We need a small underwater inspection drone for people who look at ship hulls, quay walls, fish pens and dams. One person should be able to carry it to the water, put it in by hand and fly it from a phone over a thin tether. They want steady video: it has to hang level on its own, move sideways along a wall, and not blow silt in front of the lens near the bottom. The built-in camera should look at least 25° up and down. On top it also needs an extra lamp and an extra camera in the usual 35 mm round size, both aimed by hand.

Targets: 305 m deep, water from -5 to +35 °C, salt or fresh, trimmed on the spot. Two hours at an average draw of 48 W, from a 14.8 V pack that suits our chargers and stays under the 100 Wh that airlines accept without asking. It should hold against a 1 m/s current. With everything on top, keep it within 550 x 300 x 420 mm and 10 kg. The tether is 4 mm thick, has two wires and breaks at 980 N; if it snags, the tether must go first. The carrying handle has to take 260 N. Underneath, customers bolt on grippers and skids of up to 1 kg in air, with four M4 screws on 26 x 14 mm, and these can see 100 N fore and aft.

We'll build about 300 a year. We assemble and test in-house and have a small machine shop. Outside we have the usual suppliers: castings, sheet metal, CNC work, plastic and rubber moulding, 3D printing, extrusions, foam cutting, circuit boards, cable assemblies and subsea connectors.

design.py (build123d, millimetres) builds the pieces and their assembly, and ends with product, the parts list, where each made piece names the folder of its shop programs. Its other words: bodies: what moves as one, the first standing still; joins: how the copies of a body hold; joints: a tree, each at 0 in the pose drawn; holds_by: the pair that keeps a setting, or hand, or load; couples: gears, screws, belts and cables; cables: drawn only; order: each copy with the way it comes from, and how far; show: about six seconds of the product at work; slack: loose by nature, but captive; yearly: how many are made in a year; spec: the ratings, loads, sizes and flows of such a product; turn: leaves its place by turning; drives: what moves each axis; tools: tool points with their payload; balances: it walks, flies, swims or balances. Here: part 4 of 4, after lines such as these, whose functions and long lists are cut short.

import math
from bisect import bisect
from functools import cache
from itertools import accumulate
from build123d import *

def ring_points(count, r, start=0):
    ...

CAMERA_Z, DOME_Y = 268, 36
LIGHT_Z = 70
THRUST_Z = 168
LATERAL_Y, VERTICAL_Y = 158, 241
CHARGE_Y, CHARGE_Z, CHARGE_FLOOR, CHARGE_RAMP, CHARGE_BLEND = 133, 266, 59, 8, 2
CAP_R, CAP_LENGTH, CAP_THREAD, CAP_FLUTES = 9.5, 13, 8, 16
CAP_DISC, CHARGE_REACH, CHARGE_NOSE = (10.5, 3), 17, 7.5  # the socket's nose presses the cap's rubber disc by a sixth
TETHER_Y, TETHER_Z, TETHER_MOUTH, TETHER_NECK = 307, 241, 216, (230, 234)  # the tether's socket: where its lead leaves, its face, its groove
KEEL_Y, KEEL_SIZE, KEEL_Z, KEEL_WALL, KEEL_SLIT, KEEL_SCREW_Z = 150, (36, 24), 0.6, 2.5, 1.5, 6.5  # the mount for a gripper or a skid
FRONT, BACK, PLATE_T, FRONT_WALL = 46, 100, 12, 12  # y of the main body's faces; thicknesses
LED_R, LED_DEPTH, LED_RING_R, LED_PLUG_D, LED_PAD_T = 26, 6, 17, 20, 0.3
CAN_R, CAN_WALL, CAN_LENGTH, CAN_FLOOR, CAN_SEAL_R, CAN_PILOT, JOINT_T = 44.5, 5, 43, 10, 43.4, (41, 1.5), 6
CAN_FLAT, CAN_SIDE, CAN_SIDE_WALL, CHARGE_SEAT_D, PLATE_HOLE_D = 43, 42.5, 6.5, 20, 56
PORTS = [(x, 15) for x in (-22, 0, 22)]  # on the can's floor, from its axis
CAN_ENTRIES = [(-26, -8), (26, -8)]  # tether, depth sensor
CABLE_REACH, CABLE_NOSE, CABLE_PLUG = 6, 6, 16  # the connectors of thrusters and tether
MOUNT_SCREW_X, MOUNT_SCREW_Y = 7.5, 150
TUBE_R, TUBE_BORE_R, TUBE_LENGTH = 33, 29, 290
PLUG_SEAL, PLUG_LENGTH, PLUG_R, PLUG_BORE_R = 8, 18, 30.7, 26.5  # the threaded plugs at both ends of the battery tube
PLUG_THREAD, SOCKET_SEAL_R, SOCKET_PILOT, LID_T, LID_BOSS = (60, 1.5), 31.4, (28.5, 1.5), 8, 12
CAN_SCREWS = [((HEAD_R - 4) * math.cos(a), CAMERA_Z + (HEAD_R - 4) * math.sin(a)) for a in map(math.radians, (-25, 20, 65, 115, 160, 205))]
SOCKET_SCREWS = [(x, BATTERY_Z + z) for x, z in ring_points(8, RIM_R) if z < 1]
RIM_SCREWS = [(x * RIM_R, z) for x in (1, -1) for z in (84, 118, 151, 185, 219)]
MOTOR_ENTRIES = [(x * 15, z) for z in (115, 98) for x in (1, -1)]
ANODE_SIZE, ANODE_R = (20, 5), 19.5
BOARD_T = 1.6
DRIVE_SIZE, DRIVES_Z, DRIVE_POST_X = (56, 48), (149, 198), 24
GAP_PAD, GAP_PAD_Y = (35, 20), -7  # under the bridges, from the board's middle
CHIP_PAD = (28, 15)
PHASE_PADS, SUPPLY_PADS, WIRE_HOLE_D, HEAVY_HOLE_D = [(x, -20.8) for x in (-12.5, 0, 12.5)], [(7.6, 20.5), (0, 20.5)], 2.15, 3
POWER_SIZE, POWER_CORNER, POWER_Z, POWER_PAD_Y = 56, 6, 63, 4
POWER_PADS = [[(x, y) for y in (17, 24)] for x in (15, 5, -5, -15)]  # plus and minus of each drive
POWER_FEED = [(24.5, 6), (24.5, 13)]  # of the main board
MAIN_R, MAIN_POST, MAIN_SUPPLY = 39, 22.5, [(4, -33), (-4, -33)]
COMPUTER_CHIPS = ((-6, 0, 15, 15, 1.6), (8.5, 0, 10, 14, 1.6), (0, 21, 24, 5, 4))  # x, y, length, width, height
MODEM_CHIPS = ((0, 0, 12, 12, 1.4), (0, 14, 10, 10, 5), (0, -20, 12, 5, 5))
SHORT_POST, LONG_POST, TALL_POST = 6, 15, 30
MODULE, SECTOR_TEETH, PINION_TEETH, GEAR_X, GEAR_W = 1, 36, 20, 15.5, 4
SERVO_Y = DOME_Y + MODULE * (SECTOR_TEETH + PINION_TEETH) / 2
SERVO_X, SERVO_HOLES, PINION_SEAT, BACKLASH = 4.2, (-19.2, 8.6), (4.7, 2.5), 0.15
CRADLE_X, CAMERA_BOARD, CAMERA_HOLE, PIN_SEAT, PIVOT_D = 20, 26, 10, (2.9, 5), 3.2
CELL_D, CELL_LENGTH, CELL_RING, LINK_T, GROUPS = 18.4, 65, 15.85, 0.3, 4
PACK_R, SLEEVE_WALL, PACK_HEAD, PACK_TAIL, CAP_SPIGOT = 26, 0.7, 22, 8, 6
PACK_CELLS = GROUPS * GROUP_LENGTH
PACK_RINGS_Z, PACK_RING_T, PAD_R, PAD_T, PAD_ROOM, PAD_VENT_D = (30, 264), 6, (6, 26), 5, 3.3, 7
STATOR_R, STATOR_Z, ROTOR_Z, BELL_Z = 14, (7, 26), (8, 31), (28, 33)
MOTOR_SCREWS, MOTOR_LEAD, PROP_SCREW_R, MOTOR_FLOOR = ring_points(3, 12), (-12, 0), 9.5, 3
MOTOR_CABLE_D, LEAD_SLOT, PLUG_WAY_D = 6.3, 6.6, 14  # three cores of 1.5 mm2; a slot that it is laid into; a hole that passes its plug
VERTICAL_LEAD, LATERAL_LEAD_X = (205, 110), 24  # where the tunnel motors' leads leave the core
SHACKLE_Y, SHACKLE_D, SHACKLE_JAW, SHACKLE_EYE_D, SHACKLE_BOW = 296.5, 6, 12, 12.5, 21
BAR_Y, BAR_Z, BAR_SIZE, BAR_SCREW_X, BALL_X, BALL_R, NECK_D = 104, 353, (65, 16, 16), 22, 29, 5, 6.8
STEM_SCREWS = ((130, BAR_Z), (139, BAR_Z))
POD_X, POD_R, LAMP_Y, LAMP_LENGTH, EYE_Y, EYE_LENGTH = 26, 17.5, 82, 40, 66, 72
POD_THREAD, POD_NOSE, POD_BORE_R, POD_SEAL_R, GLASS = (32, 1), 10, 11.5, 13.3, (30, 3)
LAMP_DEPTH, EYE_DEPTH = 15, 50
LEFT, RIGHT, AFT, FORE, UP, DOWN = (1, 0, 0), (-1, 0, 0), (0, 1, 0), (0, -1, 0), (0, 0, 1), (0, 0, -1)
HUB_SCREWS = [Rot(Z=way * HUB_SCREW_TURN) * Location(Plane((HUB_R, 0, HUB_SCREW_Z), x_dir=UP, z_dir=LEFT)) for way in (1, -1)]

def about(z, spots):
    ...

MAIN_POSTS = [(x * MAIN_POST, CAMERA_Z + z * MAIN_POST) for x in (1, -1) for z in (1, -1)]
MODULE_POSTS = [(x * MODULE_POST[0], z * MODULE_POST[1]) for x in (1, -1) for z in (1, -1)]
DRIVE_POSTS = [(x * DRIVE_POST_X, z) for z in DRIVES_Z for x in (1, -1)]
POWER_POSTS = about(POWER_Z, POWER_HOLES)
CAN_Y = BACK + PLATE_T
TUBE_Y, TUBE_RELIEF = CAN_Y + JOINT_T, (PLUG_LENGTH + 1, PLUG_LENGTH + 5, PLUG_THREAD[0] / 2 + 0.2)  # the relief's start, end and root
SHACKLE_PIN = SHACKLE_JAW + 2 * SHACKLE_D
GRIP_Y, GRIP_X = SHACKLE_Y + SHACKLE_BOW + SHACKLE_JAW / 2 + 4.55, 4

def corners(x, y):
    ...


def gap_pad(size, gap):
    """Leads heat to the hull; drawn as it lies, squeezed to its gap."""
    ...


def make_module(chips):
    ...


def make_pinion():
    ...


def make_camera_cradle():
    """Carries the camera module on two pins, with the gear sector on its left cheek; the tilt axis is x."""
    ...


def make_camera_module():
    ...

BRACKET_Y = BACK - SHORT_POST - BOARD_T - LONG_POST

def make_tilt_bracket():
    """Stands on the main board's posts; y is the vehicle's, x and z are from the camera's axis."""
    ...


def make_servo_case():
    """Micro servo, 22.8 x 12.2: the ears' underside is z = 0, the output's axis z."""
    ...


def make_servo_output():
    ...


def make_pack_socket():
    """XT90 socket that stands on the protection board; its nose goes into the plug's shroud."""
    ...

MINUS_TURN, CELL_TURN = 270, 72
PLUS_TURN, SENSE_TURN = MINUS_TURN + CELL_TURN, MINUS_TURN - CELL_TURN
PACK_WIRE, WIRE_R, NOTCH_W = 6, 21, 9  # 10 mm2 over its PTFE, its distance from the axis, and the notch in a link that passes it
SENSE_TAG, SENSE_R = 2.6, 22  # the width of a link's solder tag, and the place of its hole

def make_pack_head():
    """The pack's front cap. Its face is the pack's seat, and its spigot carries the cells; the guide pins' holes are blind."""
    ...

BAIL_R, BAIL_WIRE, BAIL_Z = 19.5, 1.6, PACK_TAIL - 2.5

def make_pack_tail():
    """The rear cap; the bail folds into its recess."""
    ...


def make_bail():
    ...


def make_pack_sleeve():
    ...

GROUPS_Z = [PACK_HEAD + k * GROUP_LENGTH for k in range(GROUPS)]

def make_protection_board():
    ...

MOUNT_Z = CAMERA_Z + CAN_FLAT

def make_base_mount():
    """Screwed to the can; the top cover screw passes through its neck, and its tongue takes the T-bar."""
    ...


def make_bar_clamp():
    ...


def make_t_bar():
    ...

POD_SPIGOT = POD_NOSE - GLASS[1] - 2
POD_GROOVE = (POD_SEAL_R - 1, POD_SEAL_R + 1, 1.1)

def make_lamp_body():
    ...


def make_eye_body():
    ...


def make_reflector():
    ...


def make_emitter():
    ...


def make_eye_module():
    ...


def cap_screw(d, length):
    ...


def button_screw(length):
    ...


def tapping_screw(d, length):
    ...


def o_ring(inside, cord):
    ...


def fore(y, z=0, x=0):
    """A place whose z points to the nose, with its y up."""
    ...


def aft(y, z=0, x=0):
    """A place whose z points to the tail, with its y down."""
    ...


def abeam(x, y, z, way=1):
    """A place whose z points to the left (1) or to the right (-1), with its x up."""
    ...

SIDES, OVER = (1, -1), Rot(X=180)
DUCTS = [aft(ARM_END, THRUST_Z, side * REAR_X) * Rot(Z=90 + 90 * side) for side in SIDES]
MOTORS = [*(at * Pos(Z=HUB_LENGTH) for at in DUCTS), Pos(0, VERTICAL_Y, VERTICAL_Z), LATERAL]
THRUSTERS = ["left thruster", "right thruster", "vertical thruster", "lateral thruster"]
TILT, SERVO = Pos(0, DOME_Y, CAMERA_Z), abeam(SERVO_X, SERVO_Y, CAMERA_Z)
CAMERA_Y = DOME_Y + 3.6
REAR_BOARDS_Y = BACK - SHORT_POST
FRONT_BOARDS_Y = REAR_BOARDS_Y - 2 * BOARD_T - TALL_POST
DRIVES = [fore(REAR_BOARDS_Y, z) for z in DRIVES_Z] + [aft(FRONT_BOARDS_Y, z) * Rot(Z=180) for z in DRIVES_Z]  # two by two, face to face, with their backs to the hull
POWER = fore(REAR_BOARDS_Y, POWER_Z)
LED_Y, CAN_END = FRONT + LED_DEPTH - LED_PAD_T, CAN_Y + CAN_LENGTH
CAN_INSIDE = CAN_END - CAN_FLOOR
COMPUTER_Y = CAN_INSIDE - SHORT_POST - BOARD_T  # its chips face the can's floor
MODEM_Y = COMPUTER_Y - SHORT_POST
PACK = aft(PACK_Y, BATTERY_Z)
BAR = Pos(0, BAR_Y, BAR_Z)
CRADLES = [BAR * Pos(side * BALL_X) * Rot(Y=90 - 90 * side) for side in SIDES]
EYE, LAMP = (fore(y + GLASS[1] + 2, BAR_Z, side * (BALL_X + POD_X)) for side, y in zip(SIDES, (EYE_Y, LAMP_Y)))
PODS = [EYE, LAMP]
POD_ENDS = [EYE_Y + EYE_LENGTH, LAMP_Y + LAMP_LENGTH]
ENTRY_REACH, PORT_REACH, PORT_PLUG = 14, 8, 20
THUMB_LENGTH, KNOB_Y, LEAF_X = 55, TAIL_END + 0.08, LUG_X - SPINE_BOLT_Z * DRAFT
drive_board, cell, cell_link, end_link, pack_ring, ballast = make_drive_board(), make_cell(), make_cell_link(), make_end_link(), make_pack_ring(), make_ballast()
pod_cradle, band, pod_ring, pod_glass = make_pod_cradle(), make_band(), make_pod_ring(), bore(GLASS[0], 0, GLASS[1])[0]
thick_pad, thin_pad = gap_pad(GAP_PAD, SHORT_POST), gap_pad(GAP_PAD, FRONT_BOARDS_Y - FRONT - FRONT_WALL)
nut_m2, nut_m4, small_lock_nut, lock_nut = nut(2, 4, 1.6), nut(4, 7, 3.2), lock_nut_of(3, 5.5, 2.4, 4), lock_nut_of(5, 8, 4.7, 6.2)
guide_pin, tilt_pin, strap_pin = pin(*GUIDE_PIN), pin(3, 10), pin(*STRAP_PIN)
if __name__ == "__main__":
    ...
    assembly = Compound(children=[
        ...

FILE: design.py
        *[fore(BACK, z) * thick_pad for z in (*(z + GAP_PAD_Y for z in DRIVES_Z), POWER_Z + POWER_PAD_Y)] + [fore(COMPUTER_Y, CAMERA_Z) * thick_pad],  # Thermal pad
        *[fore(FRONT_BOARDS_Y, z + GAP_PAD_Y) * thin_pad for z in DRIVES_Z],  # Thin thermal pad
        fore(CAN_INSIDE, CAMERA_Z) * gap_pad(CHIP_PAD, SHORT_POST - COMPUTER_CHIPS[0][-1]),  # Chip thermal pad-1
        aft(COMPUTER_Y, CAMERA_Z) * make_module(COMPUTER_CHIPS),  # Computer-1
        fore(MODEM_Y, CAMERA_Z) * make_module(MODEM_CHIPS),  # Modem-1
        *[fore(y, z, x) * button_screw(6) for y, spots in ((FRONT_BOARDS_Y, DRIVE_POSTS), (REAR_BOARDS_Y - BOARD_T, POWER_POSTS), (MODEM_Y - BOARD_T, about(CAMERA_Z, MODULE_POSTS))) for x, z in spots],  # Board screw
        Pos(Z=CAMERA_Z) * make_tilt_bracket(),  # Tilt bracket-1
        *[fore(BRACKET_Y - 3, z, x) * cap_screw(3, 8) for x, z in MAIN_POSTS],  # Tilt bracket screw
        SERVO * make_servo_case(),  # Servo case-1
        SERVO * make_servo_output(),  # Servo output-1
        *[SERVO * Pos(x, 0, -5) * OVER * cap_screw(2, 10) for x in SERVO_HOLES],  # Servo screw
        *[SERVO * Pos(x, 0, 2.5) * Rot(Z=30) * nut_m2 for x in SERVO_HOLES],  # Servo nut
        abeam(GEAR_X, SERVO_Y, CAMERA_Z) * Rot(Z=180 / PINION_TEETH) * make_pinion(),  # Pinion-1
        abeam(GEAR_X + GEAR_W, SERVO_Y, CAMERA_Z) * cap_screw(2, 5),  # Pinion screw-1
        TILT * make_camera_cradle(),  # Camera cradle-1
        *[abeam(side * (CRADLE_X - PIN_SEAT[1]), DOME_Y, CAMERA_Z, side) * tilt_pin for side in SIDES],  # Tilt pin
        fore(CAMERA_Y, CAMERA_Z) * make_camera_module(),  # Camera-1
        *[fore(CAMERA_Y - BOARD_T, CAMERA_Z + z, x) * tapping_screw(2.2, 6.5) for x, z in corners(CAMERA_HOLE, CAMERA_HOLE)],  # Camera screw
        PACK * make_pack_head(),  # Pack head-1
        PACK * make_pack_socket(),  # Pack socket-1
        PACK * Pos(Z=PACK_HEAD - CAP_SPIGOT) * make_protection_board(),  # Protection board-1
        *[PACK * Pos(Z=z) * Rot(Z=turn) * OVER * end_link for z, turn in ((PACK_HEAD + LINK_T, MINUS_TURN), (PACK_HEAD + PACK_CELLS, PLUS_TURN))],  # End link
        *[PACK * Pos(Z=z - back) * Rot(Z=MINUS_TURN) * cell_link for z in GROUPS_Z[1:] for back in (LINK_T, 0)],  # Cell link
        *[PACK * Pos(x, y, z + LINK_T) * cell for z in GROUPS_Z for x, y in ring_points(5, CELL_RING, 90)],  # Cell
        PACK * Pos(Z=PACK_HEAD - CAP_SPIGOT) * make_pack_sleeve(),  # Pack sleeve-1
        *[PACK * Pos(Z=z) * pack_ring for z in PACK_RINGS_Z],  # Pack ring
        PACK * Pos(Z=PACK_HEAD + PACK_CELLS) * make_pack_tail(),  # Pack tail-1
        PACK * Pos(Z=PACK_HEAD + PACK_CELLS + BAIL_Z) * make_bail(),  # Bail-1
        Pos() * make_base_mount(),  # Base mount-1
        *[Pos(side * MOUNT_SCREW_X, MOUNT_SCREW_Y, MOUNT_Z + 4) * cap_screw(3, 12) for side in SIDES],  # Mount screw
        BAR * make_t_bar(),  # T-bar-1
        BAR * make_bar_clamp(),  # Bar clamp-1
        *[fore(BAR_Y - 10, BAR_Z, side * BAR_SCREW_X) * cap_screw(4, 20) for side in SIDES] + [abeam(8, y, z) * cap_screw(4, 20) for y, z in STEM_SCREWS],  # Bar screw, nylon patch
        *[aft(BAR_Y + 6, BAR_Z, side * BAR_SCREW_X) * nut_m4 for side in SIDES] + [abeam(-8, y, z, -1) * nut_m4 for y, z in STEM_SCREWS],  # Bar nut
        *[at * pod_cradle for at in CRADLES],  # Pod cradle
        *[at * Rot(X=90 - 90 * side) * band for side, at in zip(SIDES, CRADLES)],  # Band
        EYE * make_eye_body(),  # Eye body-1
        EYE * Pos(Z=-EYE_DEPTH) * make_eye_module(),  # Eye camera-1
        LAMP * make_lamp_body(),  # Lamp body-1
        LAMP * Pos(Z=-LAMP_DEPTH) * make_emitter(),  # Emitter-1
        LAMP * make_reflector(),  # Reflector-1
        *[at * Pos(Z=0.75 - POD_GROOVE[2]) * o_ring(25, 1.5) for at in PODS],  # Pod seal
        *[at * pod_glass for at in PODS],  # Pod glass
        *[at * pod_ring for at in PODS],  # Pod ring
    ])


# ---------------------------------------------------------------- product


def copies(name, *numbers):
    return [f"{name}-{k}" for k in numbers]


def span(name, first, count):
    return copies(name, *range(first, first + count))


def spot(point):
    return [round(v, 3) + 0 for v in Vector(point)]


def thread(male, size, start, end):
    return {"male": male, "d": size[0], "pitch": size[1], "from": [0, 0, start], "to": [0, 0, end]}


def made(name, material, finish, **words):
    return {name: {"folder": name.lower().replace(" ", "_").replace("-", "_"), "material": material, "finish": finish, **words}}


def unit(name, material, finish, grams, **words):
    return {"bought": name, "material": material, "finish": finish, "grams": grams, **words}


def post(length):
    threads = [thread(True, (3, 0.5), 0, -6), thread(False, (3, 0.5), length, length - min(length - 1, 7))]
    return unit(f"aluminium board post M3 x {length}, stud 6 long", ALUMINIUM, "aluminium", round(0.05 + 0.065 * length, 1), threads=threads)


def pad(size, thick):
    return unit(f"thermal gap pad {size[0]} x {size[1]} x {thick}, 3 W/mK, insulating, one side adhesive", "silicone", "grey plastic", round(size[0] * size[1] * thick * 0.0027, 1))


def put(names, way=None, travel=40):
    """One step of the order; way is the side that the copies come from."""
    step = {"put": [names] if isinstance(names, str) else names}
    return {**step, "from": spot(way), "travel": travel} if way else step


def group(name, *steps):
    return {"group": name, "steps": list(steps)}


def lead(d, finish, *corners, ends=("hull", "hull"), held=1):
    """A cable in straight runs; each corner is rounded to three diameters. The body at its end holds so many of its points."""
    points = [Vector(p) for p in corners]
    ways = [(b - a).normalized() for a, b in zip(points, points[1:])]
    through = [(points[0], ways[0])]
    for corner, before, after in zip(points[1:], ways, ways[1:]):
        run = 3.1 * d * math.tan(math.radians(before.get_angle(after)) / 2)
        through += [(corner - before * run, before), (corner + after * run, after)]
    through.append((points[-1], ways[-1]))
    bodies = [ends[0]] + ["hull"] * (len(through) - 1 - held) + [ends[1]] * held
    return {"d": d, "finish": finish, "through": [[body, spot(p), spot(way)] for body, (p, way) in zip(bodies, through)]}


GREY, BLACK, ANODISED = "#77787b plastic", "#1b1b1d plastic", "black anodised"
ALUMINIUM, STAINLESS, NYLON, FOAM = "aluminium 6061-T6", "stainless steel 316", "PA6-GF30", ("foam", "#2c2d30 plastic")
HANDED = [(hand, part) for part in ("cover", "battery cover", "bumper", "battery bumper", "surround", "float", "lower float", "core") for hand in ("Left", "Right")]
SKIN = {"cover": ("ABS", GREY), "battery cover": ("ABS", GREY), "bumper": ("ABS", BLACK), "battery bumper": ("ABS", BLACK), "surround": ("PA12", BLACK), "float": FOAM, "lower float": FOAM, "core": (NYLON, BLACK)}
# The floats are cross-linked PVC block of 0.25 g/cm3 (HCP 50: crushes at 5 MPa), and the pack's pad is soft foam; both go by one word
# Stainless screws go into the wet threads of the hull with jointing compound, and the anode guards what is bare.
M10, M12 = (10, 1.5), (12, 1)
PLUG_SPAN = (PLUG_SEAL + 2, PLUG_LENGTH)
POD_MALE = [thread(True, POD_THREAD, 1.8 - POD_SPIGOT, 0)]
MADE = [
    *(made(f"{hand} {part}", *SKIN[part]) for hand, part in HANDED),
    *(made(name, "ABS", GREY) for name in ("Front cover", "Rear grid")),
    *(made(name, NYLON, GREY) for name in ("Handle", "Arm shell", "Mirrored arm shell", "Duct")),
    *(made(name, "PC", BLACK) for name in ("Left propeller", "Right propeller")),
    *(made(name, "PA12", BLACK) for name in ("Top grid", "Ballast rail", "Thumb knob", "Spider", "Tilt bracket", "Camera cradle", "Pack head", "Pack tail", "Pack ring", "Base mount", "T-bar", "Bar clamp", "Pod cradle")),
    *(made(name, ALUMINIUM, ANODISED) for name in ("Motor base", "Rotor bell", "Main body", "Back plate", "Dome ring", "Window ring", "Can", "Keel mount")),
    *(made(name, STAINLESS, "stainless steel") for name in ("Shaft", "Collar", "Ballast", "Strap")),
    *(made(name, "PC", "clear") for name in ("Dome", "Light window")),
    *(made(name, "FR4", "green plastic") for name in ("Main board", "Drive board", "Power board")),
    made("LED board", "FR4", "white plastic"),
    made("Bezel", "ABS", BLACK),
    made("Front float", *FOAM),
    made("Charging cap", "acetal (POM)", "#e4e4e1 plastic", threads=[thread(False, M12, 0, CAP_THREAD)]),
    made("Battery socket", ALUMINIUM, ANODISED, threads=[thread(True, PLUG_THREAD, *(JOINT_T + z for z in PLUG_SPAN))]),
    made("Battery lid", ALUMINIUM, ANODISED, threads=[thread(True, PLUG_THREAD, *PLUG_SPAN)]),
    made("Battery tube", ALUMINIUM, ANODISED, threads=[thread(False, PLUG_THREAD, PLUG_SEAL, TUBE_RELIEF[0]), thread(False, PLUG_THREAD, TUBE_LENGTH - PLUG_SEAL, TUBE_LENGTH - TUBE_RELIEF[0])]),
    made("Pinion", "acetal (POM)", BLACK),
    *(made(name, "steel DC01", "nickel") for name in ("Cell link", "End link")),
    made("Pack sleeve", "PC", BLACK),
    made("Pack pad", "foam", BLACK),
    made("Bail", "stainless steel 304", "stainless steel"),
    made("Eye body", ALUMINIUM, ANODISED, threads=POD_MALE),
    made("Lamp body", ALUMINIUM, ANODISED, threads=POD_MALE),
    made("Pod ring", ALUMINIUM, ANODISED, threads=[thread(False, POD_THREAD, -POD_SPIGOT, 0)]),
    made("Reflector", ALUMINIUM, "polished aluminium"),
]
STANDARD = {
    "ISO4762 M2x5": ["Pinion screw"],
    "ISO4762 M2x10": ["Servo screw"],
    "ISO4762 M3x8": ["Motor screw, nylon patch", "Propeller screw, nylon patch", "Tilt bracket screw"],
    "ISO4762 M3x10": ["Anode screw"],
    "ISO4762 M3x12": ["Short flange screw", "Mount screw"],
    "ISO4762 M3x16": ["Spine bolt"],
    "ISO4762 M3x20": ["Rim screw"],
    "ISO4762 M3x25": ["Flange screw"],
    "ISO4762 M4x12": ["Low cover screw", "Bracket screw"],
    "ISO4762 M4x16": ["Tail cover screw"],
    "ISO4762 M4x20": ["Bar screw, nylon patch"],
    "ISO4762 M4x35": ["Top cover screw", "Keel screw"],
    "ISO4762 M5x20": ["Handle bolt"],
    "ISO7380 M3x6": ["LED screw", "Board screw"],
    "ISO7380 M3x14": ["Window screw", "Dome screw"],
    "ISO4026 M3x3": ["Set screw, nylon patch"],
    "TAPPING 2.2x6.5": ["Camera screw"],
    "TAPPING 2.2x9.5": ["Grid screw"],
    "TAPPING 2.9x9.5": ["Arm screw", "Duct screw"],
    "TAPPING 2.9x16": ["Front cover screw", "Core screw"],
    "ISO4032 M2": ["Servo nut"],
    "ISO4032 M4": ["Bar nut"],
    "ISO10511 M3": ["Spine nut"],
    "ISO7040 M5": ["Handle nut"],
    f"ISO4017 M6x{THUMB_LENGTH}": ["Thumb bolt"],
    "ISO2338 4x20": ["Strap pin"],
    "ISO2338 4x22": ["Guide pin"],
}
O_RINGS = {"Dome seal": "71x2", "Window seal": "59x2", "Can seal": "84x2", "Socket seal": "60x2", "Tube seal": "58x2", "Pod seal": "25x1.5"}
SERVO_NAME, MOTOR_NAME = "hobby servo micro 13 g, metal gears, 0.18 N m", "frameless outrunner motor 28 x 14, 9 slots, 12 magnets, stator and rotor sealed in epoxy for sea water, 16 V 350 W"

BOUGHT = {
    **{name: {"bought": size, "material": STAINLESS, "finish": "stainless steel"} for size, names in STANDARD.items() for name in names},
    **{name: {"bought": f"ORING {size}", "material": "rubber NBR"} for name, size in O_RINGS.items()},
    "Insert": {"bought": "INSERT M4x8", "material": STAINLESS, "finish": "stainless steel"},
    "Tilt pin": unit("grooved pin 3 x 10, half-length grooves, ISO 8745", STAINLESS, "stainless steel", 0.55),
    "Cell": unit("lithium-ion power cell 18650, 3.7 V 1.3 Ah 20 A, steel can", "steel DC01", "blue plastic", 45),
    "Body seal": unit("O-ring 216 x 2, NBR 70", "rubber NBR", "black rubber", 2.6),  # the groove is 688 long: 0.4% of stretch
    "Short post": post(SHORT_POST),
    "Tall post": post(TALL_POST),
    "Long post": post(LONG_POST),
    "Thermal pad": pad(GAP_PAD, 7),
    "Thin thermal pad": pad(GAP_PAD, 3.5),
    "Chip thermal pad": pad(CHIP_PAD, 5),
    "LED pad": unit(f"thermal pad {2 * LED_R} x {LED_PAD_T}, die-cut ring, glass cloth in silicone, 3 W/mK, insulating", "silicone", "grey plastic", 1.2),
    "Anode": unit(f"zinc anode, disc {ANODE_SIZE[0]} x {ANODE_SIZE[1]} for an M3 screw", "zinc", "zinc", 10.5),
    "Bush": unit("flanged plain bush 5 x 7 x 5, flange 11, plastic", "acetal (POM)", "white plastic", 0.22),
    "Stator": unit(MOTOR_NAME, "electrical steel M270-35A", "#1f3d2b plastic", 48),
    "Magnet ring": unit(MOTOR_NAME, "stainless steel 430", "#1f3d2b plastic", 36),
    "Servo case": unit(SERVO_NAME, "ABS", BLACK, 12.7),
    "Servo output": unit(SERVO_NAME, "brass C360", "brass", 0.7, threads=[thread(False, (2, 0.4), 13.8, 9.2)]),
    "Shackle": unit("D shackle 6 mm, jaw 12, stainless steel 316, eye tapped M6, breaks at 12 kN", STAINLESS, "stainless steel", 21, threads=[{"male": False, "d": SHACKLE_D, "pitch": 1, "from": [-SHACKLE_JAW / 2, 0, 0], "to": [-SHACKLE_PIN / 2, 0, 0]}]),
    "Shackle pin": unit("socket-head pin of the D shackle 6 mm, plain for 18, M6 with a nylon patch, stainless steel 316", STAINLESS, "stainless steel", 8, threads=[thread(True, (SHACKLE_D, 1), SHACKLE_D - SHACKLE_PIN, -SHACKLE_PIN)]),
    "Penetrator": unit("cable penetrator M10 for 4 mm cable, with O-ring and compression seal, 950 m", ALUMINIUM, ANODISED, 7, threads=[thread(True, M10, 0, -PLATE_T)]),
    "Cable socket": unit("subsea bulkhead connector M10, 3 pins, 25 A, with O-ring, 950 m", ALUMINIUM, ANODISED, 7, threads=[thread(True, M10, 0, -CAN_FLOOR), thread(True, (10, 1), CABLE_REACH, CABLE_REACH + CABLE_NOSE)]),
    "Cable plug": unit("subsea cable plug M10, keyed, 3 pins, 25 A, moulded onto its cable, 950 m", "TPU", "black rubber", 3, threads=[thread(False, (10, 1), 0, CABLE_NOSE)]),
    "Tether plug": unit("subsea cable plug M10, keyed, 2 pins, moulded onto the 4 mm tether, 950 m", "TPU", "black rubber", 3, threads=[thread(False, (10, 1), 0, CABLE_NOSE)]),
    "Tether socket": unit("subsea in-line socket M10, angled, keyed, 2 pins, moulded onto 4 mm cable, 950 m", "TPU", "black rubber", 7, threads=[thread(True, (10, 1), 0, CABLE_NOSE)]),
    "Relief valve": unit("pressure relief and vacuum test valve M10, opens at 0.7 bar, with O-ring, 950 m", ALUMINIUM, ANODISED, 5, threads=[thread(True, M10, 0, -9)]),
    "Cap seal": unit(f"rubber sealing disc {CAP_DISC[0]} x {CAP_DISC[1]}, NBR 70", "rubber NBR", "black rubber", 0.3),
    "Tether grip": unit("cable grip with eye for 4 mm cable, 1 kN, rubber-covered", STAINLESS, "black rubber", 12),
    "Depth sensor": unit("depth and temperature sensor 100 bar, I2C 3.3 V, M10 bulkhead with O-ring", ALUMINIUM, ANODISED, 8, threads=[thread(True, M10, 0, -CAN_FLOOR)]),
    "Guest port": unit("subsea bulkhead connector M12, 8 pins, 20 V 7 A, with O-ring, 305 m", ALUMINIUM, ANODISED, 9, threads=[thread(True, M12, 0, -CAN_FLOOR), thread(True, M12, PORT_REACH, PORT_REACH + 8)]),
    "Port plug": unit("subsea cable plug M12, 8 pins, 20 V 7 A, 305 m", "TPU", "black rubber", 7, threads=[thread(False, M12, 0, 8)]),
    "Blind plug": unit("blind plug for subsea connector M12", "TPU", "black rubber", 4, threads=[thread(False, M12, 0, 8)]),
    "Charging socket": unit("subsea bulkhead connector M12, 3 pins, 17 V 5 A, with O-ring, 305 m", ALUMINIUM, ANODISED, 11, threads=[thread(True, M12, 0, -6), thread(True, M12, CHARGE_REACH, CHARGE_REACH + CHARGE_NOSE)]),
    "Battery plug": unit("board plug XT90, upright, 2 pins, 90 A", "PA6", "yellow plastic", 9),
    "Pack socket": unit("board socket XT90, upright, 2 pins, 90 A", "PA6", "yellow plastic", 6),
    "Protection board": unit("4S lithium protection board 14.8 V 60 A, with fuse, balancer, thermistor and two plated solder ears", "FR4", "green plastic", 9),
    "Computer": unit("Linux computer module 55 x 40 with H.264 encoder, SD card and two USB host ports, 5 V 5 W", "FR4", "green plastic", 14),
    "Modem": unit("two-wire HomePlug modem module 55 x 40, 5 V 2 W", "FR4", "green plastic", 14),
    "Camera": unit("camera module 1080p with M12 lens, 115 degrees, 5 V 1 W", "ABS", BLACK, 14),
    "Eye camera": unit("USB 2.0 video camera module 1080p, 23 x 50, with lens, H.264 encoder and step-down converter, 20 V 2 W", "ABS", BLACK, 24),
    "Emitter": unit("LED module 23 mm with driver, PWM dimming input (dark when open) and thermal cut-back, 3000 lm, 14.8 V 28 W", ALUMINIUM, "#f2c21b plastic", 3),
    "Pod glass": unit(f"toughened glass disc {GLASS[0]} x {GLASS[1]}", "glass", "clear", 5),
    "Band": unit("silicone mounting ring 45 x 4.5 with pull tab", "silicone", "black rubber", 4),
}


def axis_of(at):
    return Plane(at).z_dir


def motor_steps(k):
    """Builds motor k on the bench."""
    n, way = k + 1, axis_of(MOTORS[k])
    rotor = group(f"rotor {n}", put(f"Rotor bell-{n}"), put(f"Shaft-{n}", -way), put(f"Magnet ring-{n}", -way))
    steps = [put(f"Motor base-{n}"), put(f"Stator-{n}", way), put(f"Bush-{2 * n - 1}", way), put(f"Bush-{2 * n}", -way), put(f"@rotor {n}", way, 60)]
    return [rotor, group(f"motor {n}", *steps, put(f"Collar-{n}", -way), put(f"Set screw, nylon patch-{n}", Plane(MOTORS[k]).x_dir, 10))]


def propeller(k):
    return f"Right propeller-{k}" if k else "Left propeller-1"


def thruster_steps(k):
    """Puts motor k and its propeller into its duct or onto its spider."""
    n, way = k + 1, axis_of(MOTORS[k])
    steps = [put(f"Duct-{n}" if k < 2 else f"Spider-{k - 1}"), put(f"@motor {n}", way, 80), put(span("Motor screw, nylon patch", 3 * k + 1, 3), -way, 50)]
    steps += [put(propeller(k), way, 60), put(span("Propeller screw, nylon patch", 2 * k + 1, 2), way)]
    if k < 2:
        steps += [put(f"Rear grid-{n}", way, 60), put(span("Grid screw", 4 * k + 1, 4), way)]
    return [*motor_steps(k), group(THRUSTERS[k], *steps)]


def hub_screws(k):
    return [put(f"Duct screw-{2 * k + n}", axis_of(DUCTS[k] * place), 40) for n, place in enumerate(HUB_SCREWS, 1)]


def pod_steps(n, name, body, inside):
    steps = [put(body), put(f"Penetrator-{n}", AFT), *(put(copy, FORE, 70) for copy in inside)]
    steps += [put(f"{piece}-{n}", FORE) for piece in ("Pod seal", "Pod glass", "Pod ring")]
    return group(name, *steps)


LINKS = ["End link-1", *span("Cell link", 1, 2 * GROUPS - 2), "End link-2"]


def cell_group(k):
    """Five cells between two links, welded from both sides."""
    return group(f"cell group {k + 1}", put(LINKS[2 * k]), *(put(copy, AFT, 80) for copy in span("Cell", 5 * k + 1, 5)), put(LINKS[2 * k + 1], AFT))


ORDER = [
    *(step for k in range(len(MOTORS)) for step in thruster_steps(k)),
    group("left arm", put("Arm shell-1"), put("Mirrored arm shell-1", DOWN, 60), put("@left thruster", AFT), *hub_screws(0)),
    group("right arm", put("Arm shell-2"), put("Mirrored arm shell-2", UP, 60), put("@right thruster", AFT), *hub_screws(1)),
    group("anchor", put("Shackle-1"), {"put": ["Tether grip-1"], "along": "Shackle-1"}),
    group(
        "thruster assembly", put("Right core-1"), put("@vertical thruster", LEFT, 100), put("@lateral thruster", LEFT, 100),
        put([*span("Strap pin", 1, 2), "Tether socket-1"], LEFT), put("Strap-1", LEFT, 60), put("Left core-1", LEFT, 100),
        put(span("Core screw", 1, 4), LEFT), put("Top grid-1", UP, 70), put("Handle-1", UP), put(span("Handle bolt", 1, 2), LEFT), put(span("Handle nut", 1, 2), RIGHT),
        put("@left arm", LEFT, 70), put(span("Arm screw", 1, 4), LEFT), put("@right arm", RIGHT, 70), put(span("Arm screw", 5, 4), RIGHT),
        put(span("Spine bolt", 1, 2), LEFT, 22), put(span("Spine nut", 1, 2), RIGHT, 15), put("@anchor", AFT), put("Shackle pin-1", LEFT, 26),
    ),
    group("servo", put(["Servo case-1", "Servo output-1"]), put("Pinion-1", LEFT)),
    group("camera", put("Camera cradle-1"), put("Camera-1", FORE), put(span("Camera screw", 1, 4), FORE)),
    group(
        "tilt unit", put("Tilt bracket-1"), put("@servo", FORE, 60), put("Pinion screw-1", LEFT), put(span("Servo nut", 1, 2), FORE, 60), put(span("Servo screw", 1, 2), RIGHT),
        put("@camera", FORE), put("Tilt pin-1", LEFT), put("Tilt pin-2", RIGHT),
    ),
    group("power unit", put("Power board-1"), put("Battery plug-1", AFT)),
    *(group(f"front drive {n}", put(f"Drive board-{n + 2}"), put(f"Thin thermal pad-{n}", FORE)) for n in (1, 2)),
    group(
        "electronics", put("Back plate-1"), put(span("Guide pin", 1, 2), AFT), put(span("Cable socket", 1, 4), AFT),
        put(span("Short post", 1, 12) + span("Thermal pad", 1, 3), FORE), put("@power unit", FORE), put(span("Board screw", 5, 4), FORE),
        put(["Main board-1", *span("Drive board", 1, 2)], FORE), put(span("Long post", 1, 4) + span("Tall post", 1, 4), FORE), put("@front drive 1", FORE), put("@front drive 2", FORE),
        put(span("Board screw", 1, 4), FORE), put("@tilt unit", FORE), put(span("Tilt bracket screw", 1, 4), FORE, 70),
    ),
    # The can is wired on the bench. Held beside the back plate, its leads are plugged into the main board through the plate's opening, and their slack folds in.
    group(
        "can", put("Can-1"), put("Can seal-1", FORE), put(["Cable socket-5", "Depth sensor-1", *span("Guest port", 1, 3)], AFT), put("Charging socket-1", RIGHT),
        put([*span("Short post", 13, 4), "Chip thermal pad-1"], FORE, 50), put("Computer-1", FORE, 50), put([*span("Short post", 17, 4), "Thermal pad-4"], FORE), put("Modem-1", FORE),
        put(span("Board screw", 9, 4), FORE), put(["Blind plug-1", *span("Port plug", 1, 2)], AFT),
    ),
    group("battery flange", put("Battery socket-1"), put("Socket seal-1", FORE), put("Tube seal-1", AFT)),
    group("battery lid", put("Battery lid-1"), put("Tube seal-2", FORE), put(["Relief valve-1", "Anode-1"], AFT), put("Anode screw-1", AFT), put("Pack pad-1", FORE)),
    group("charging cap", put("Charging cap-1"), put("Cap seal-1", LEFT)),
    *map(cell_group, range(GROUPS)),
    group("protection", put("Protection board-1"), put("Pack socket-1", FORE)),
    # Here the pack is wired and tested, with every joint in the open.
    group("cells", put("@cell group 1"), *(put(f"@cell group {k + 1}", AFT) for k in range(1, GROUPS)), put("@protection", FORE)),
    group("pack tail", put("Pack tail-1"), {"put": ["Bail-1"], "in_place": "opened"}),
    group("battery", put("@cells"), put("Pack head-1", FORE), put("Pack sleeve-1", AFT, 290), put("@pack tail", AFT), put("Pack ring-1", FORE), put("Pack ring-2", AFT)),
    *(group(f"{hand.lower()} side", put(f"{hand} cover-1"), put(f"{hand} bumper-1", inboard, 110), put(f"{hand} surround-1", inboard, 60), *more) for hand, inboard, more in (
        ("Left", RIGHT, []), ("Right", LEFT, [put(span("Insert", 1, 3), LEFT), put("Ballast rail-1", DOWN)]))),
    *(group(f"{hand.lower()} tail", put(f"{hand} battery cover-1"), put(f"{hand} battery bumper-1", inboard, 90)) for hand, inboard in (("Left", RIGHT), ("Right", LEFT))),
    *(group(f"{hand.lower()} foam", put(f"{hand} float-1"), put(f"{hand} lower float-1", DOWN)) for hand in ("Left", "Right")),
    group("battery cover", put("@left tail"), put("@right tail", RIGHT)),
    group("thumb screw", put("Thumb knob-1"), put("Thumb bolt-1", FORE)),
    pod_steps(1, "external camera", "Eye body-1", ["Eye camera-1"]),
    pod_steps(2, "external lamp", "Lamp body-1", ["Emitter-1", "Reflector-1"]),
    put("Main body-1"),
    put(["LED pad-1", "Window seal-1", "Dome seal-1"], FORE), put("LED board-1", FORE), put(span("LED screw", 1, 4), FORE), put(["Light window-1", "Dome-1"], FORE),
    put(["Window ring-1", "Dome ring-1"], FORE, 60), put(span("Window screw", 1, 6) + span("Dome screw", 1, 6), FORE),
    put("Body seal-1", AFT), put("@electronics", AFT, 110), put(span("Rim screw", 1, len(RIM_SCREWS)), AFT), put(["@can"], AFT), put("@battery flange", AFT),
    put(span("Flange screw", 1, len(CAN_SCREWS + SOCKET_SCREWS)) + span("Short flange screw", 1, 4), AFT, 60), put("Battery tube-1", AFT),
    put("Keel mount-1", AFT, 290), put("Keel screw-1", LEFT),
    put("Front float-1", FORE), put("Front cover-1", FORE, 60), put(span("Front cover screw", 1, 4), AFT, 20),
    put("Base mount-1", UP), put(span("Mount screw", 1, 2), UP),
    put("@thruster assembly", AFT, 330), put(copies("Bracket screw", 1, 2), LEFT), put(copies("Bracket screw", 3, 4), RIGHT), put(span("Cable plug", 1, 5), AFT, 10),
    put("Bezel-1", FORE), put("@right foam", RIGHT, 130), put("@left foam", LEFT, 130), put("@right side", RIGHT, 150), put("@left side", LEFT, 150),
    put(["Top cover screw-1", "Tail cover screw-1", "Low cover screw-1"], LEFT, 90), put("@charging cap", RIGHT), put(span("Ballast", 1, 2), LEFT, 90),
    put("@battery", AFT, 320), put("@battery lid", AFT), put("@battery cover", AFT, 240), put("@thumb screw", AFT, 70), put("Tether plug-1", DOWN, 15),
    put("T-bar-1", UP), put(copies("Bar screw, nylon patch", 3, 4), LEFT), put(copies("Bar nut", 3, 4), RIGHT), put(span("Pod cradle", 1, 2), FORE), put("Bar clamp-1", FORE),
    put(copies("Bar nut", 1, 2), AFT), put(copies("Bar screw, nylon patch", 1, 2), FORE), put("@external camera", LEFT), put("@external lamp", RIGHT),
    {"put": ["Band-1"], "in_place": "wound"}, {"put": ["Band-2"], "in_place": "wound"},  # stretched on by hand
]

JOINS = [
    *([f"{hand} {a}-1", f"{hand} {b}-1", "glue"] for hand in ("Left", "Right") for a, b in (("bumper", "cover"), ("surround", "bumper"), ("battery bumper", "battery cover"), ("lower float", "float"))),
    ["Left battery cover-1", "Right battery cover-1", "glue"],
    ["Left battery bumper-1", "Right battery bumper-1", "glue"],
    ["Ballast rail-1", "Right bumper-1", "glue"],
    ["Front float-1", "Main body-1", "glue"],
    ["Thumb bolt-1", "Thumb knob-1", "glue"],
    ["Left surround-1", "Right surround-1", "snap"],
    ["Tether grip-1", "Shackle-1", "linked"],
    ["Battery tube-1", "Battery socket-1", "glue"],  # thread lock, so that the lid comes off and not the tube
    ["Pack pad-1", "Battery lid-1", "glue"],
    *([copy, "Pack sleeve-1", "glue"] for copy in span("Pack ring", 1, 2)),
    *(["Top grid-1", f"{hand} core-1", "snap"] for hand in ("Left", "Right")),
    *([copy, "Ballast rail-1", "snap"] for copy in span("Ballast", 1, 2)),
    *([f"Insert-{n}", host, "press"] for n, host in enumerate(("Right cover-1", "Right cover-1", "Right bumper-1"), 1)),  # knurled, and pressed in hot
    *([f"Arm shell-{n}", f"Mirrored arm shell-{n}", "glue"] for n in (1, 2)),
    ["Keel mount-1", "Battery tube-1", "clamp"],
    ["Battery plug-1", "Power board-1", "solder"],
    *([f"{a}-{n}", f"{b}-{n}", how] for n in range(1, 5) for a, b, how in (("Stator", "Motor base", "glue"), ("Magnet ring", "Rotor bell", "glue"), ("Shaft", "Rotor bell", "press"))),
    *([f"Bush-{n}", f"Motor base-{(n + 1) // 2}", "press"] for n in range(1, 9)),
    *([f"{a}-{n}", b, "press"] for n in (1, 2) for a, b in (("Guide pin", "Back plate-1"), ("Tilt pin", "Camera cradle-1"))),
    *([copy, "Back plate-1", "glue"] for copy in span("Thermal pad", 1, 3)),
    *([f"Thin thermal pad-{n}", f"Drive board-{n + 2}", "glue"] for n in (1, 2)),
    ["Thermal pad-4", "Computer-1", "glue"],
    ["Chip thermal pad-1", "Can-1", "glue"],
    ["Pinion-1", "Servo output-1", "press"],
    *([copy, "Pack head-1", "glue"] for copy in ("Pack socket-1", "Protection board-1", "Pack sleeve-1")),
    ["Pack tail-1", "Pack sleeve-1", "glue"],
    ["Bail-1", "Pack tail-1", "linked"],
    *([f"Cell-{n + 1}", LINKS[2 * (n // 5) + end], "weld"] for n in range(5 * GROUPS) for end in (0, 1)),  # spot welds
    *([LINKS[2 * k - 1], LINKS[2 * k], "weld"] for k in range(1, GROUPS)),
    *([copy, "Protection board-1", "solder"] for copy in ("End link-1", "Pack socket-1")),
    ["Eye camera-1", "Eye body-1", "glue"],
    *([copy, "Lamp body-1", "glue"] for copy in ("Emitter-1", "Reflector-1")),
    *([f"Band-{n}", copy, "tie"] for n, body in ((1, "Eye body-1"), (2, "Lamp body-1")) for copy in (body, f"Pod cradle-{n}")),  # closed rings, stretched and hooked over the horns
]

# Plugs of the boards, (x, y) on the board
SIGNAL_PLUG, ARM_PLUG = (21, 20.3), (-23.5, 10)
MAIN_PLUGS = {
    "drives": (13.5, -30), "light": (-29, 7), "camera": (0, 30), "servo": (-31, -9),
    "computer": (-5, -3), "left port": (9.2, 5), "right port": (-9.2, 5), "spare port": (0, 5), "port supply": (0, 16), "lamp supply": (-12, 16), "depth": (7, -10), "charge": (-6, -10),
}
RUBBER, RED, YELLOW, BLUE, RIBBON = "black rubber", "red plastic", "#e8c51c plastic", "blue plastic", "grey plastic"
USB_PAIR = ("green plastic", "white plastic")  # D+ and D-
POD_CORES = ((RED, RUBBER, *USB_PAIR), (RED, RUBBER, BLUE))  # of the external camera, and of the lamp
DRIVE_WIRE, FEED_WIRE, PORT_WIRE = 2.8, 2.4, 1.7  # over PTFE: 2.5, 1.5 and 0.75 mm2
ENTRY_END, MAIN_FACE = CAN_Y + CABLE_REACH + CABLE_PLUG, REAR_BOARDS_Y - BOARD_T
LEAD_ENDS = [(at * Pos(*MOTOR_LEAD, STATOR_Z[0])).position for at in MOTORS]
SOCKET_OF, THRUSTER_OF = (0, 1, 3, 2), (3, 0, 2, 1)  # each thruster's entry in the back plate, and each drive's thruster


def entry_point(k, y):
    x, z = MOTOR_ENTRIES[SOCKET_OF[k]]
    return Vector(x, y, z)


def motor_cables():
    arm = ((15, 170, 115), (40, 196, 121), (48, 216, 150), (60, 256, THRUST_Z), (84, 292, THRUST_Z), (85, 308, THRUST_Z))
    rear = [[entry_point(k, ENTRY_END), *[(side * x, y, z) for x, y, z in arm], LEAD_ENDS[k] - (0, 15, 0), LEAD_ENDS[k]] for k, side in enumerate(SIDES)]
    end, (y, z) = LEAD_ENDS[2], VERTICAL_LEAD
    vertical = [entry_point(2, ENTRY_END), entry_point(2, 160), (-20, y + 20, z + 6), (end.X, VERTICAL_Y, 200), end]
    end = LEAD_ENDS[3]
    lateral = [entry_point(3, ENTRY_END), entry_point(3, 162), (LATERAL_LEAD_X + 1, LATERAL_Y, 130), (LATERAL_LEAD_X + 2, end.Y, end.Z), end]
    return [lead(MOTOR_CABLE_D, RUBBER, *way) for way in (*rear, vertical, lateral)]


def on_board(at, point):
    return (at * Pos(*point, BOARD_T)).position


def between_boards(d, finish, start, end, lane, *by):
    """Straight out to the lane between the drives, along it by way of (x, z) points, and straight in."""
    return lead(d, finish, start, *[(x, lane, z) for x, z in ((start.X, start.Z), *by, (end.X, end.Z))], end)


def drive_wires():
    """Three phases, two supply wires and the signal lead of each drive; the main board's supply, and its lead to the drives' switch."""
    wires, signals = [], Vector(main_plug("drives"))
    for k, at in enumerate(DRIVES):
        pads = sorted((on_board(at, pad) for pad in PHASE_PADS), key=lambda pad: pad.X)
        for pad, (x, z) in zip(pads, ((-1.5, -0.9), (0, 1.7), (1.5, -0.9))):
            start = entry_point(THRUSTER_OF[k], BACK) + (x, 0, z)
            wires.append(between_boards(DRIVE_WIRE, BLUE, start, pad, (83, 82.5, 72, 75)[k]))
        for source, pad, finish in zip(POWER_PADS[(0, 1, 3, 2)[k]], SUPPLY_PADS, (RED, RUBBER)):
            wires.append(between_boards(DRIVE_WIRE, finish, on_board(POWER, source), on_board(at, pad), (79.5, 78, 73.5, 76.5)[k]))
        wires.append(between_boards(1.4, RIBBON, signals + (1.5 * k - 3, 0, 0), on_board(at, SIGNAL_PLUG), 77.5 + 2 * k, (12, 226)))
    wires.append(between_boards(1.2, RIBBON, signals + (3, 0, 0), on_board(POWER, ARM_PLUG), 86, (17, 226), (17, 122)))
    for source, (x, z), finish, aside in zip(POWER_FEED, MAIN_SUPPLY, (RED, RUBBER), (17.5, 15)):
        wires.append(between_boards(FEED_WIRE, finish, on_board(POWER, source), Vector(x, MAIN_FACE, CAMERA_Z + z), 80, (aside, 120), (aside, 212)))
    return wires


def main_plug(name, y=MAIN_FACE):
    return (MAIN_PLUGS[name][0], y, CAMERA_Z + MAIN_PLUGS[name][1])


def can_lead(d, finish, start, name, turn, aside=0):
    """From a place in the can, (x, y, z) points about its axis, round a loop of slack that begins at the angle turn, to the main board."""
    r = 19
    loop = [(r * math.cos(a), CAN_Y + 5 - 2.5 * k, r * math.sin(a)) for k in range(5) for a in [math.radians(turn + 72 * k)]]
    x, z = MAIN_PLUGS[name]
    way = [*start, (start[-1][0], CAN_Y + 7, start[-1][2]), *loop[1:], (x + aside, BACK + 4, z), (x + aside, REAR_BOARDS_Y, z)]
    return lead(d, finish, *[(x, y, CAMERA_Z + z) for x, y, z in way])


def inner_wires():
    (tx, tz), (dx, dz) = CAN_ENTRIES
    way = [main_plug("light"), main_plug("light", 66), (-17, 66, 228), (-17, 67, 120), (-20, 68, 62), (4, 68, 50), (18, 68, 66), (0, 66, LIGHT_Z), (0, LED_Y, LIGHT_Z)]
    wires = [lead(2, RIBBON, *way)]
    for step, finish in zip((-1, 0, 1), (YELLOW, RED, RUBBER)):
        way = [(-8, SERVO_Y + 6.1, CAMERA_Z - 12), (-8, 84, CAMERA_Z - 12), main_plug("servo", 84), main_plug("servo")]
        wires.append(lead(0.9, finish, *[(x, y, z + step) for x, y, z in way]))
    wires.append(lead(0.5, RIBBON, (0, CAMERA_Y, CAMERA_Z - 9), (0, 52, CAMERA_Z - 9), (-4, 50, CAMERA_Z + 18), main_plug("camera", 66), main_plug("camera"), ends=("camera", "hull")))
    wires.append(can_lead(1.5, RIBBON, [(0, COMPUTER_Y, -20), (0, COMPUTER_Y - 3, -23), (0, COMPUTER_Y - 4, -31)], "computer", 270))
    wires.append(lead(1.5, RIBBON, (-8, COMPUTER_Y, CAMERA_Z + 16), (-8, MODEM_Y, CAMERA_Z + 16)))
    way = [(tx, CAN_INSIDE, tz), (tx, MODEM_Y - 8, tz), (-14, MODEM_Y - 8, tz), (-14, MODEM_Y - BOARD_T, tz)]
    wires.append(lead(1.4, YELLOW, *[(x, y, CAMERA_Z + z) for x, y, z in way]))
    for k, (name, (x, z)) in enumerate(zip(("right port", "spare port", "left port"), PORTS)):
        for j, (d, finish, plug) in enumerate(((PORT_WIRE, RED, "port supply"), (PORT_WIRE, RUBBER, "port supply"), (1.4, RIBBON, name))):
            aside = 1.9 * (j - 1)
            out = [(x * 1.08, CAN_INSIDE, z + aside)] if x else [(aside, CAN_INSIDE, z), (aside, CAN_INSIDE - 3, z + 3), (aside, CAN_INSIDE - 3.5, 33)]
            wires.append(can_lead(d, finish, out, plug, math.degrees(math.atan2(z, x)) + 8 * j, 3 * (k - 1) * (j < 2)))
    x, z = PORTS[0]
    wires.append(can_lead(PORT_WIRE, YELLOW, [(x * 1.08, CAN_INSIDE, z + 3.8)], "lamp supply", math.degrees(math.atan2(z, x)) + 24))  # the lamp's 14.8 V
    x, z = PORTS[-1]
    for level, finish in zip((CAMERA_Z + z - 3, CAMERA_Z + z - 4), USB_PAIR):
        wires.append(lead(0.9, finish, (x, CAN_INSIDE, level), (x, CAN_INSIDE - 3, level), (x - 7, CAN_INSIDE - 3, level), (x - 7, COMPUTER_Y + BOARD_T, level)))
    wires.append(can_lead(1.4, RIBBON, [(dx, CAN_INSIDE, dz)], "depth", -20))
    for up, finish in ((0.8, RED), (-0.8, RUBBER)):
        wires.append(can_lead(1.4, finish, [(x, CHARGE_Y, CHARGE_Z - CAMERA_Z + up) for x in (CAN_SIDE_WALL - CAN_SIDE, -30)], "charge", 185 - 5 * up, -1.5 * up))
    return wires


def pack_wires():
    """The plus lead runs from the protection board to the rear link's tab; a balance wire runs to the tag of each pair of links."""
    at = lambda turn, r, aside, z: (PACK * Rot(Z=turn) * Pos(r, aside, z)).position
    face = PACK_HEAD - CAP_SPIGOT + BOARD_T
    wires = [lead(PACK_WIRE, RED, *(at(PLUS_TURN, WIRE_R, 0, z) for z in (face, PACK_HEAD + PACK_CELLS - LINK_T)))]
    for z, aside in zip(GROUPS_Z[1:], (0, 1, -1)):
        lane, tag = (SENSE_R, aside * (NOTCH_W + SENSE_TAG) / 4), (SENSE_R, 0)
        way = [(*lane, face), (*lane, z - 20), (*tag, z - 8), (*tag, z - LINK_T)] if aside else [(*tag, face), (*tag, z - LINK_T)]
        wires.append(lead(0.8, BLUE, *(at(SENSE_TURN, *point) for point in way)))
    return wires


def outer_cables():
    (tx, tz), plug = CAN_ENTRIES[0], TETHER_MOUTH - CABLE_PLUG
    inside = [(tx, CAN_END + CABLE_REACH + CABLE_PLUG, CAMERA_Z + tz), (tx, 186, CAMERA_Z + tz), (-38, 208, TETHER_Z), (-51, VERTICAL_Y, TETHER_Z), (-38, 273, TETHER_Z), (-18, TETHER_Y - 3, TETHER_Z), (-6.5, TETHER_Y, TETHER_Z)]
    cables = [lead(4, YELLOW, *inside)]
    low, top, rear = plug - 15, plug + 11, TETHER_Y + 26  # a slack loop, so that the grip and not the plug takes the pull
    slack = [(0, TETHER_Y, plug), (0, TETHER_Y, low), (4, rear, low), (9, rear, top), (14, TETHER_Y, top), (15, TETHER_Y, low + 1), (11, GRIP_Y + 2, THRUST_Z + 3)]
    cables.append(lead(4, YELLOW, *slack, (GRIP_X, GRIP_Y + 12, THRUST_Z), (GRIP_X, 400, THRUST_Z), ends=("hull", "shackle"), held=3))  # the tether runs on to the surface unit
    for side, end, cores, body, floor in zip(SIDES, POD_ENDS, POD_CORES, ("external camera", "external lamp"), ((EYE * Pos(Z=-EYE_DEPTH)).position, (LAMP * Pos(Z=-LAMP_DEPTH)).position)):
        x, z, loop = BALL_X + POD_X, CAMERA_Z + PORTS[0][1], end + ENTRY_REACH + 15
        way = [(22, CAN_END + PORT_REACH + PORT_PLUG, z), (22, 196, z), (21, 196, 309), (21, 163, 319), (2.3, 143, 324), (2.3, 146.8, 351), (34, loop, BAR_Z), (x, loop, BAR_Z), (x, end + ENTRY_REACH, BAR_Z)]
        cables.append(lead(4, RUBBER, *[(side * x, y, z) for x, y, z in way], ends=("hull", body)))
        cables += [lead(1.2, finish, (floor.X + aside, end - PLATE_T, BAR_Z + up), floor + (aside, 0, up), ends=(body, body)) for (aside, up), finish in zip(ring_points(len(cores), 1), cores)]
    return cables


POD_PIECES = ("Pod cradle", "Band", "Pod seal", "Pod glass", "Pod ring")
product = {
    "name": "Underwater inspection drone",
    "yearly": 300,
    "pieces": {**{name: words for piece in MADE for name, words in piece.items()}, **BOUGHT},
    "bodies": {
        "hull": ["Main body-1"],
        **{name: [propeller(k), *span("Propeller screw, nylon patch", 2 * k + 1, 2), *(f"{piece}-{k + 1}" for piece in ("Magnet ring", "Rotor bell", "Shaft", "Collar", "Set screw, nylon patch"))] for k, name in enumerate(THRUSTERS)},
        "camera": ["Camera cradle-1", "Camera-1", *span("Camera screw", 1, 4), *span("Tilt pin", 1, 2)],
        "shackle": ["Shackle-1", "Shackle pin-1", "Tether grip-1"],
        "pinion": ["Pinion-1", "Servo output-1", "Pinion screw-1"],
        "external camera": ["Eye body-1", "Eye camera-1", "Penetrator-1", *(f"{piece}-1" for piece in POD_PIECES)],
        "external lamp": ["Lamp body-1", "Emitter-1", "Reflector-1", "Penetrator-2", *(f"{piece}-2" for piece in POD_PIECES)],
    },
    "joins": JOINS,
    "joints": [
        *({"name": name, "type": "hinge", "on": "hull", "moves": name, "at": spot(at.position), "axis": spot(axis_of(at))} for name, at in zip(THRUSTERS, MOTORS)),
        {"name": "camera tilt", "type": "hinge", "on": "hull", "moves": "camera", "at": spot(TILT.position), "axis": RIGHT, "range": [-30, 30]},
        {"name": "servo", "type": "hinge", "on": "hull", "moves": "pinion", "at": spot(SERVO.position), "axis": RIGHT},
        {"name": "shackle", "type": "hinge", "on": "hull", "moves": "shackle", "at": [0, SHACKLE_Y, THRUST_Z], "axis": LEFT, "slack": True},
        # Each ball turns until its neck or its pod meets the bar or the hull
        *({"name": f"{body} ball", "type": "ball", "on": "hull", "moves": body, "at": spot(at.position), "axis": LEFT, "range": {"tilt": [-10, 10], "lean": lean, "turn": [-15, 15]}, "holds_by": ["Bar clamp-1", f"Pod cradle-{n}"]}
          for n, body, at, lean in zip((1, 2), ("external camera", "external lamp"), CRADLES, ([-5, 10], [-10, 5]))),
    ],
    "couples": [{"follows": "servo", "drive": "camera tilt", "ratio": -SECTOR_TEETH / PINION_TEETH, "between": ["Pinion-1", "Camera cradle-1"]}],
    "drives": [
        *({"joint": name, "by": [f"Stator-{n}", f"Magnet ring-{n}"], "rated": 0.35, "peak": 0.7, "speed": 21600} for n, name in enumerate(THRUSTERS, 1)),
        {"joint": "camera tilt", "by": ["Servo case-1", "Servo output-1"], "rated": 0.1, "peak": 0.3, "speed": 300},
    ],
    "balances": True,  # it swims, upright by its floats
    # The two weights trim out 0.21 kg in water; an accessory that is heavier there brings its own float.
    "tools": [{"on": "Keel mount-1", "at": [0, KEEL_Y, KEEL_Z], "payload_kg": 1}],
    # Rails
    #   14.8 V, 60 A: the pack, by its minus tab and a 10 mm2 plus lead, through its protection board and fuse and the battery plug, to the power board
    #   drives' bus, 48 A: the power board's switch, which is open unless the controller holds it shut, and a 30 A fuse for each drive
    #   main board, 12 A: a 15 A fuse on the power board; switched off, the vehicle draws under 0.1 mA
    #   5 V, 3 A and 3.3 V, 0.3 A: converters on the main board; the magnet's reed switch sets a latch on the battery's side, which holds them on until the controller clears it
    #   20 V, 0.3 A: from that switch through a slow 2 A fuse and a converter, and out through a resettable 0.35 A fuse for each port
    #   14.8 V, 2.3 A: from the same switch through a slow 4 A fuse to the right port alone, on a pin that is free in the other two
    #   16.8 V, 2.5 A in: the charging socket, through the main board's fuse and diode
    # Loads
    #   each thruster, 24 A peak: its drive board, by three 2.5 mm2 wires, a connector and a cable of 3 x 1.5 mm2; no brake, and no encoder, as it runs sensorless
    #   each drive board: two 2.5 mm2 wires from the power board, and a lead for throttle and telemetry; 4 W of loss at 17 A, through a pad to the hull
    #   a drive limits its current by its shunt and its heat by its thermistor, and reports both, with its speed; the controller holds the four to 48 A in all, and the vertical thruster to 2,000 rpm
    #   tilt servo, camera, light board with the reed switch: a lead each from the main board
    #   computer and modem: a ribbon from the main board, and pads to the can's floor; the tether ends on the modem
    #   depth sensor, charging socket and three guest ports: leads with plugs and slack; the left port's USB pair goes to the computer
    #   the depth sensor's lead ends in a 4-pin JST GH plug, which fits no other socket; the ports' signal leads end in 4-pin JST SH plugs of one pin-out: three signals, and a ground that shares the port's minus pin
    #   the lamp's 14.8 V lead ends in a JST VH plug, which fits no other socket
    #   lamp: a cable from the right port, with 14.8 V, minus and a signal core that dims it
    # external camera: a cable from the left port, with 20 V
    #   there is no stop button: the magnet, or the loss of the link, opens the drives' switch
    "cables": motor_cables() + drive_wires() + inner_wires() + pack_wires() + outer_cables(),
    "order": ORDER,
    "show": [
        {"light": True, "move": {"vertical thruster": 1440, "camera tilt": -30}, "seconds": 1.5, "steady": True},
        {"move": {"left thruster": -2160, "right thruster": 2160, "camera tilt": 0}, "seconds": 2, "steady": True},
        {"move": {"lateral thruster": 1440, "left thruster": -2880, "right thruster": 1440, "camera tilt": 30}, "seconds": 1.5, "steady": True},
        {"move": {"vertical thruster": 360, "camera tilt": 0}, "seconds": 1},
    ],
    # The handle carries three times the weight, and the shackle what the tether breaks at.
    "spec": {
        "size": [257, 485, None], "grams": 8900, "volts": 14.8, "watts": 48, "ip": 68, "depth_m": 305, "run_hours": 2,
        "loads": [{"on": "Handle-1", "newtons": 260, "way": UP}, {"on": "Shackle-1", "newtons": 980, "way": AFT}, {"on": "Keel mount-1", "newtons": 100, "way": FORE}],
    },
}
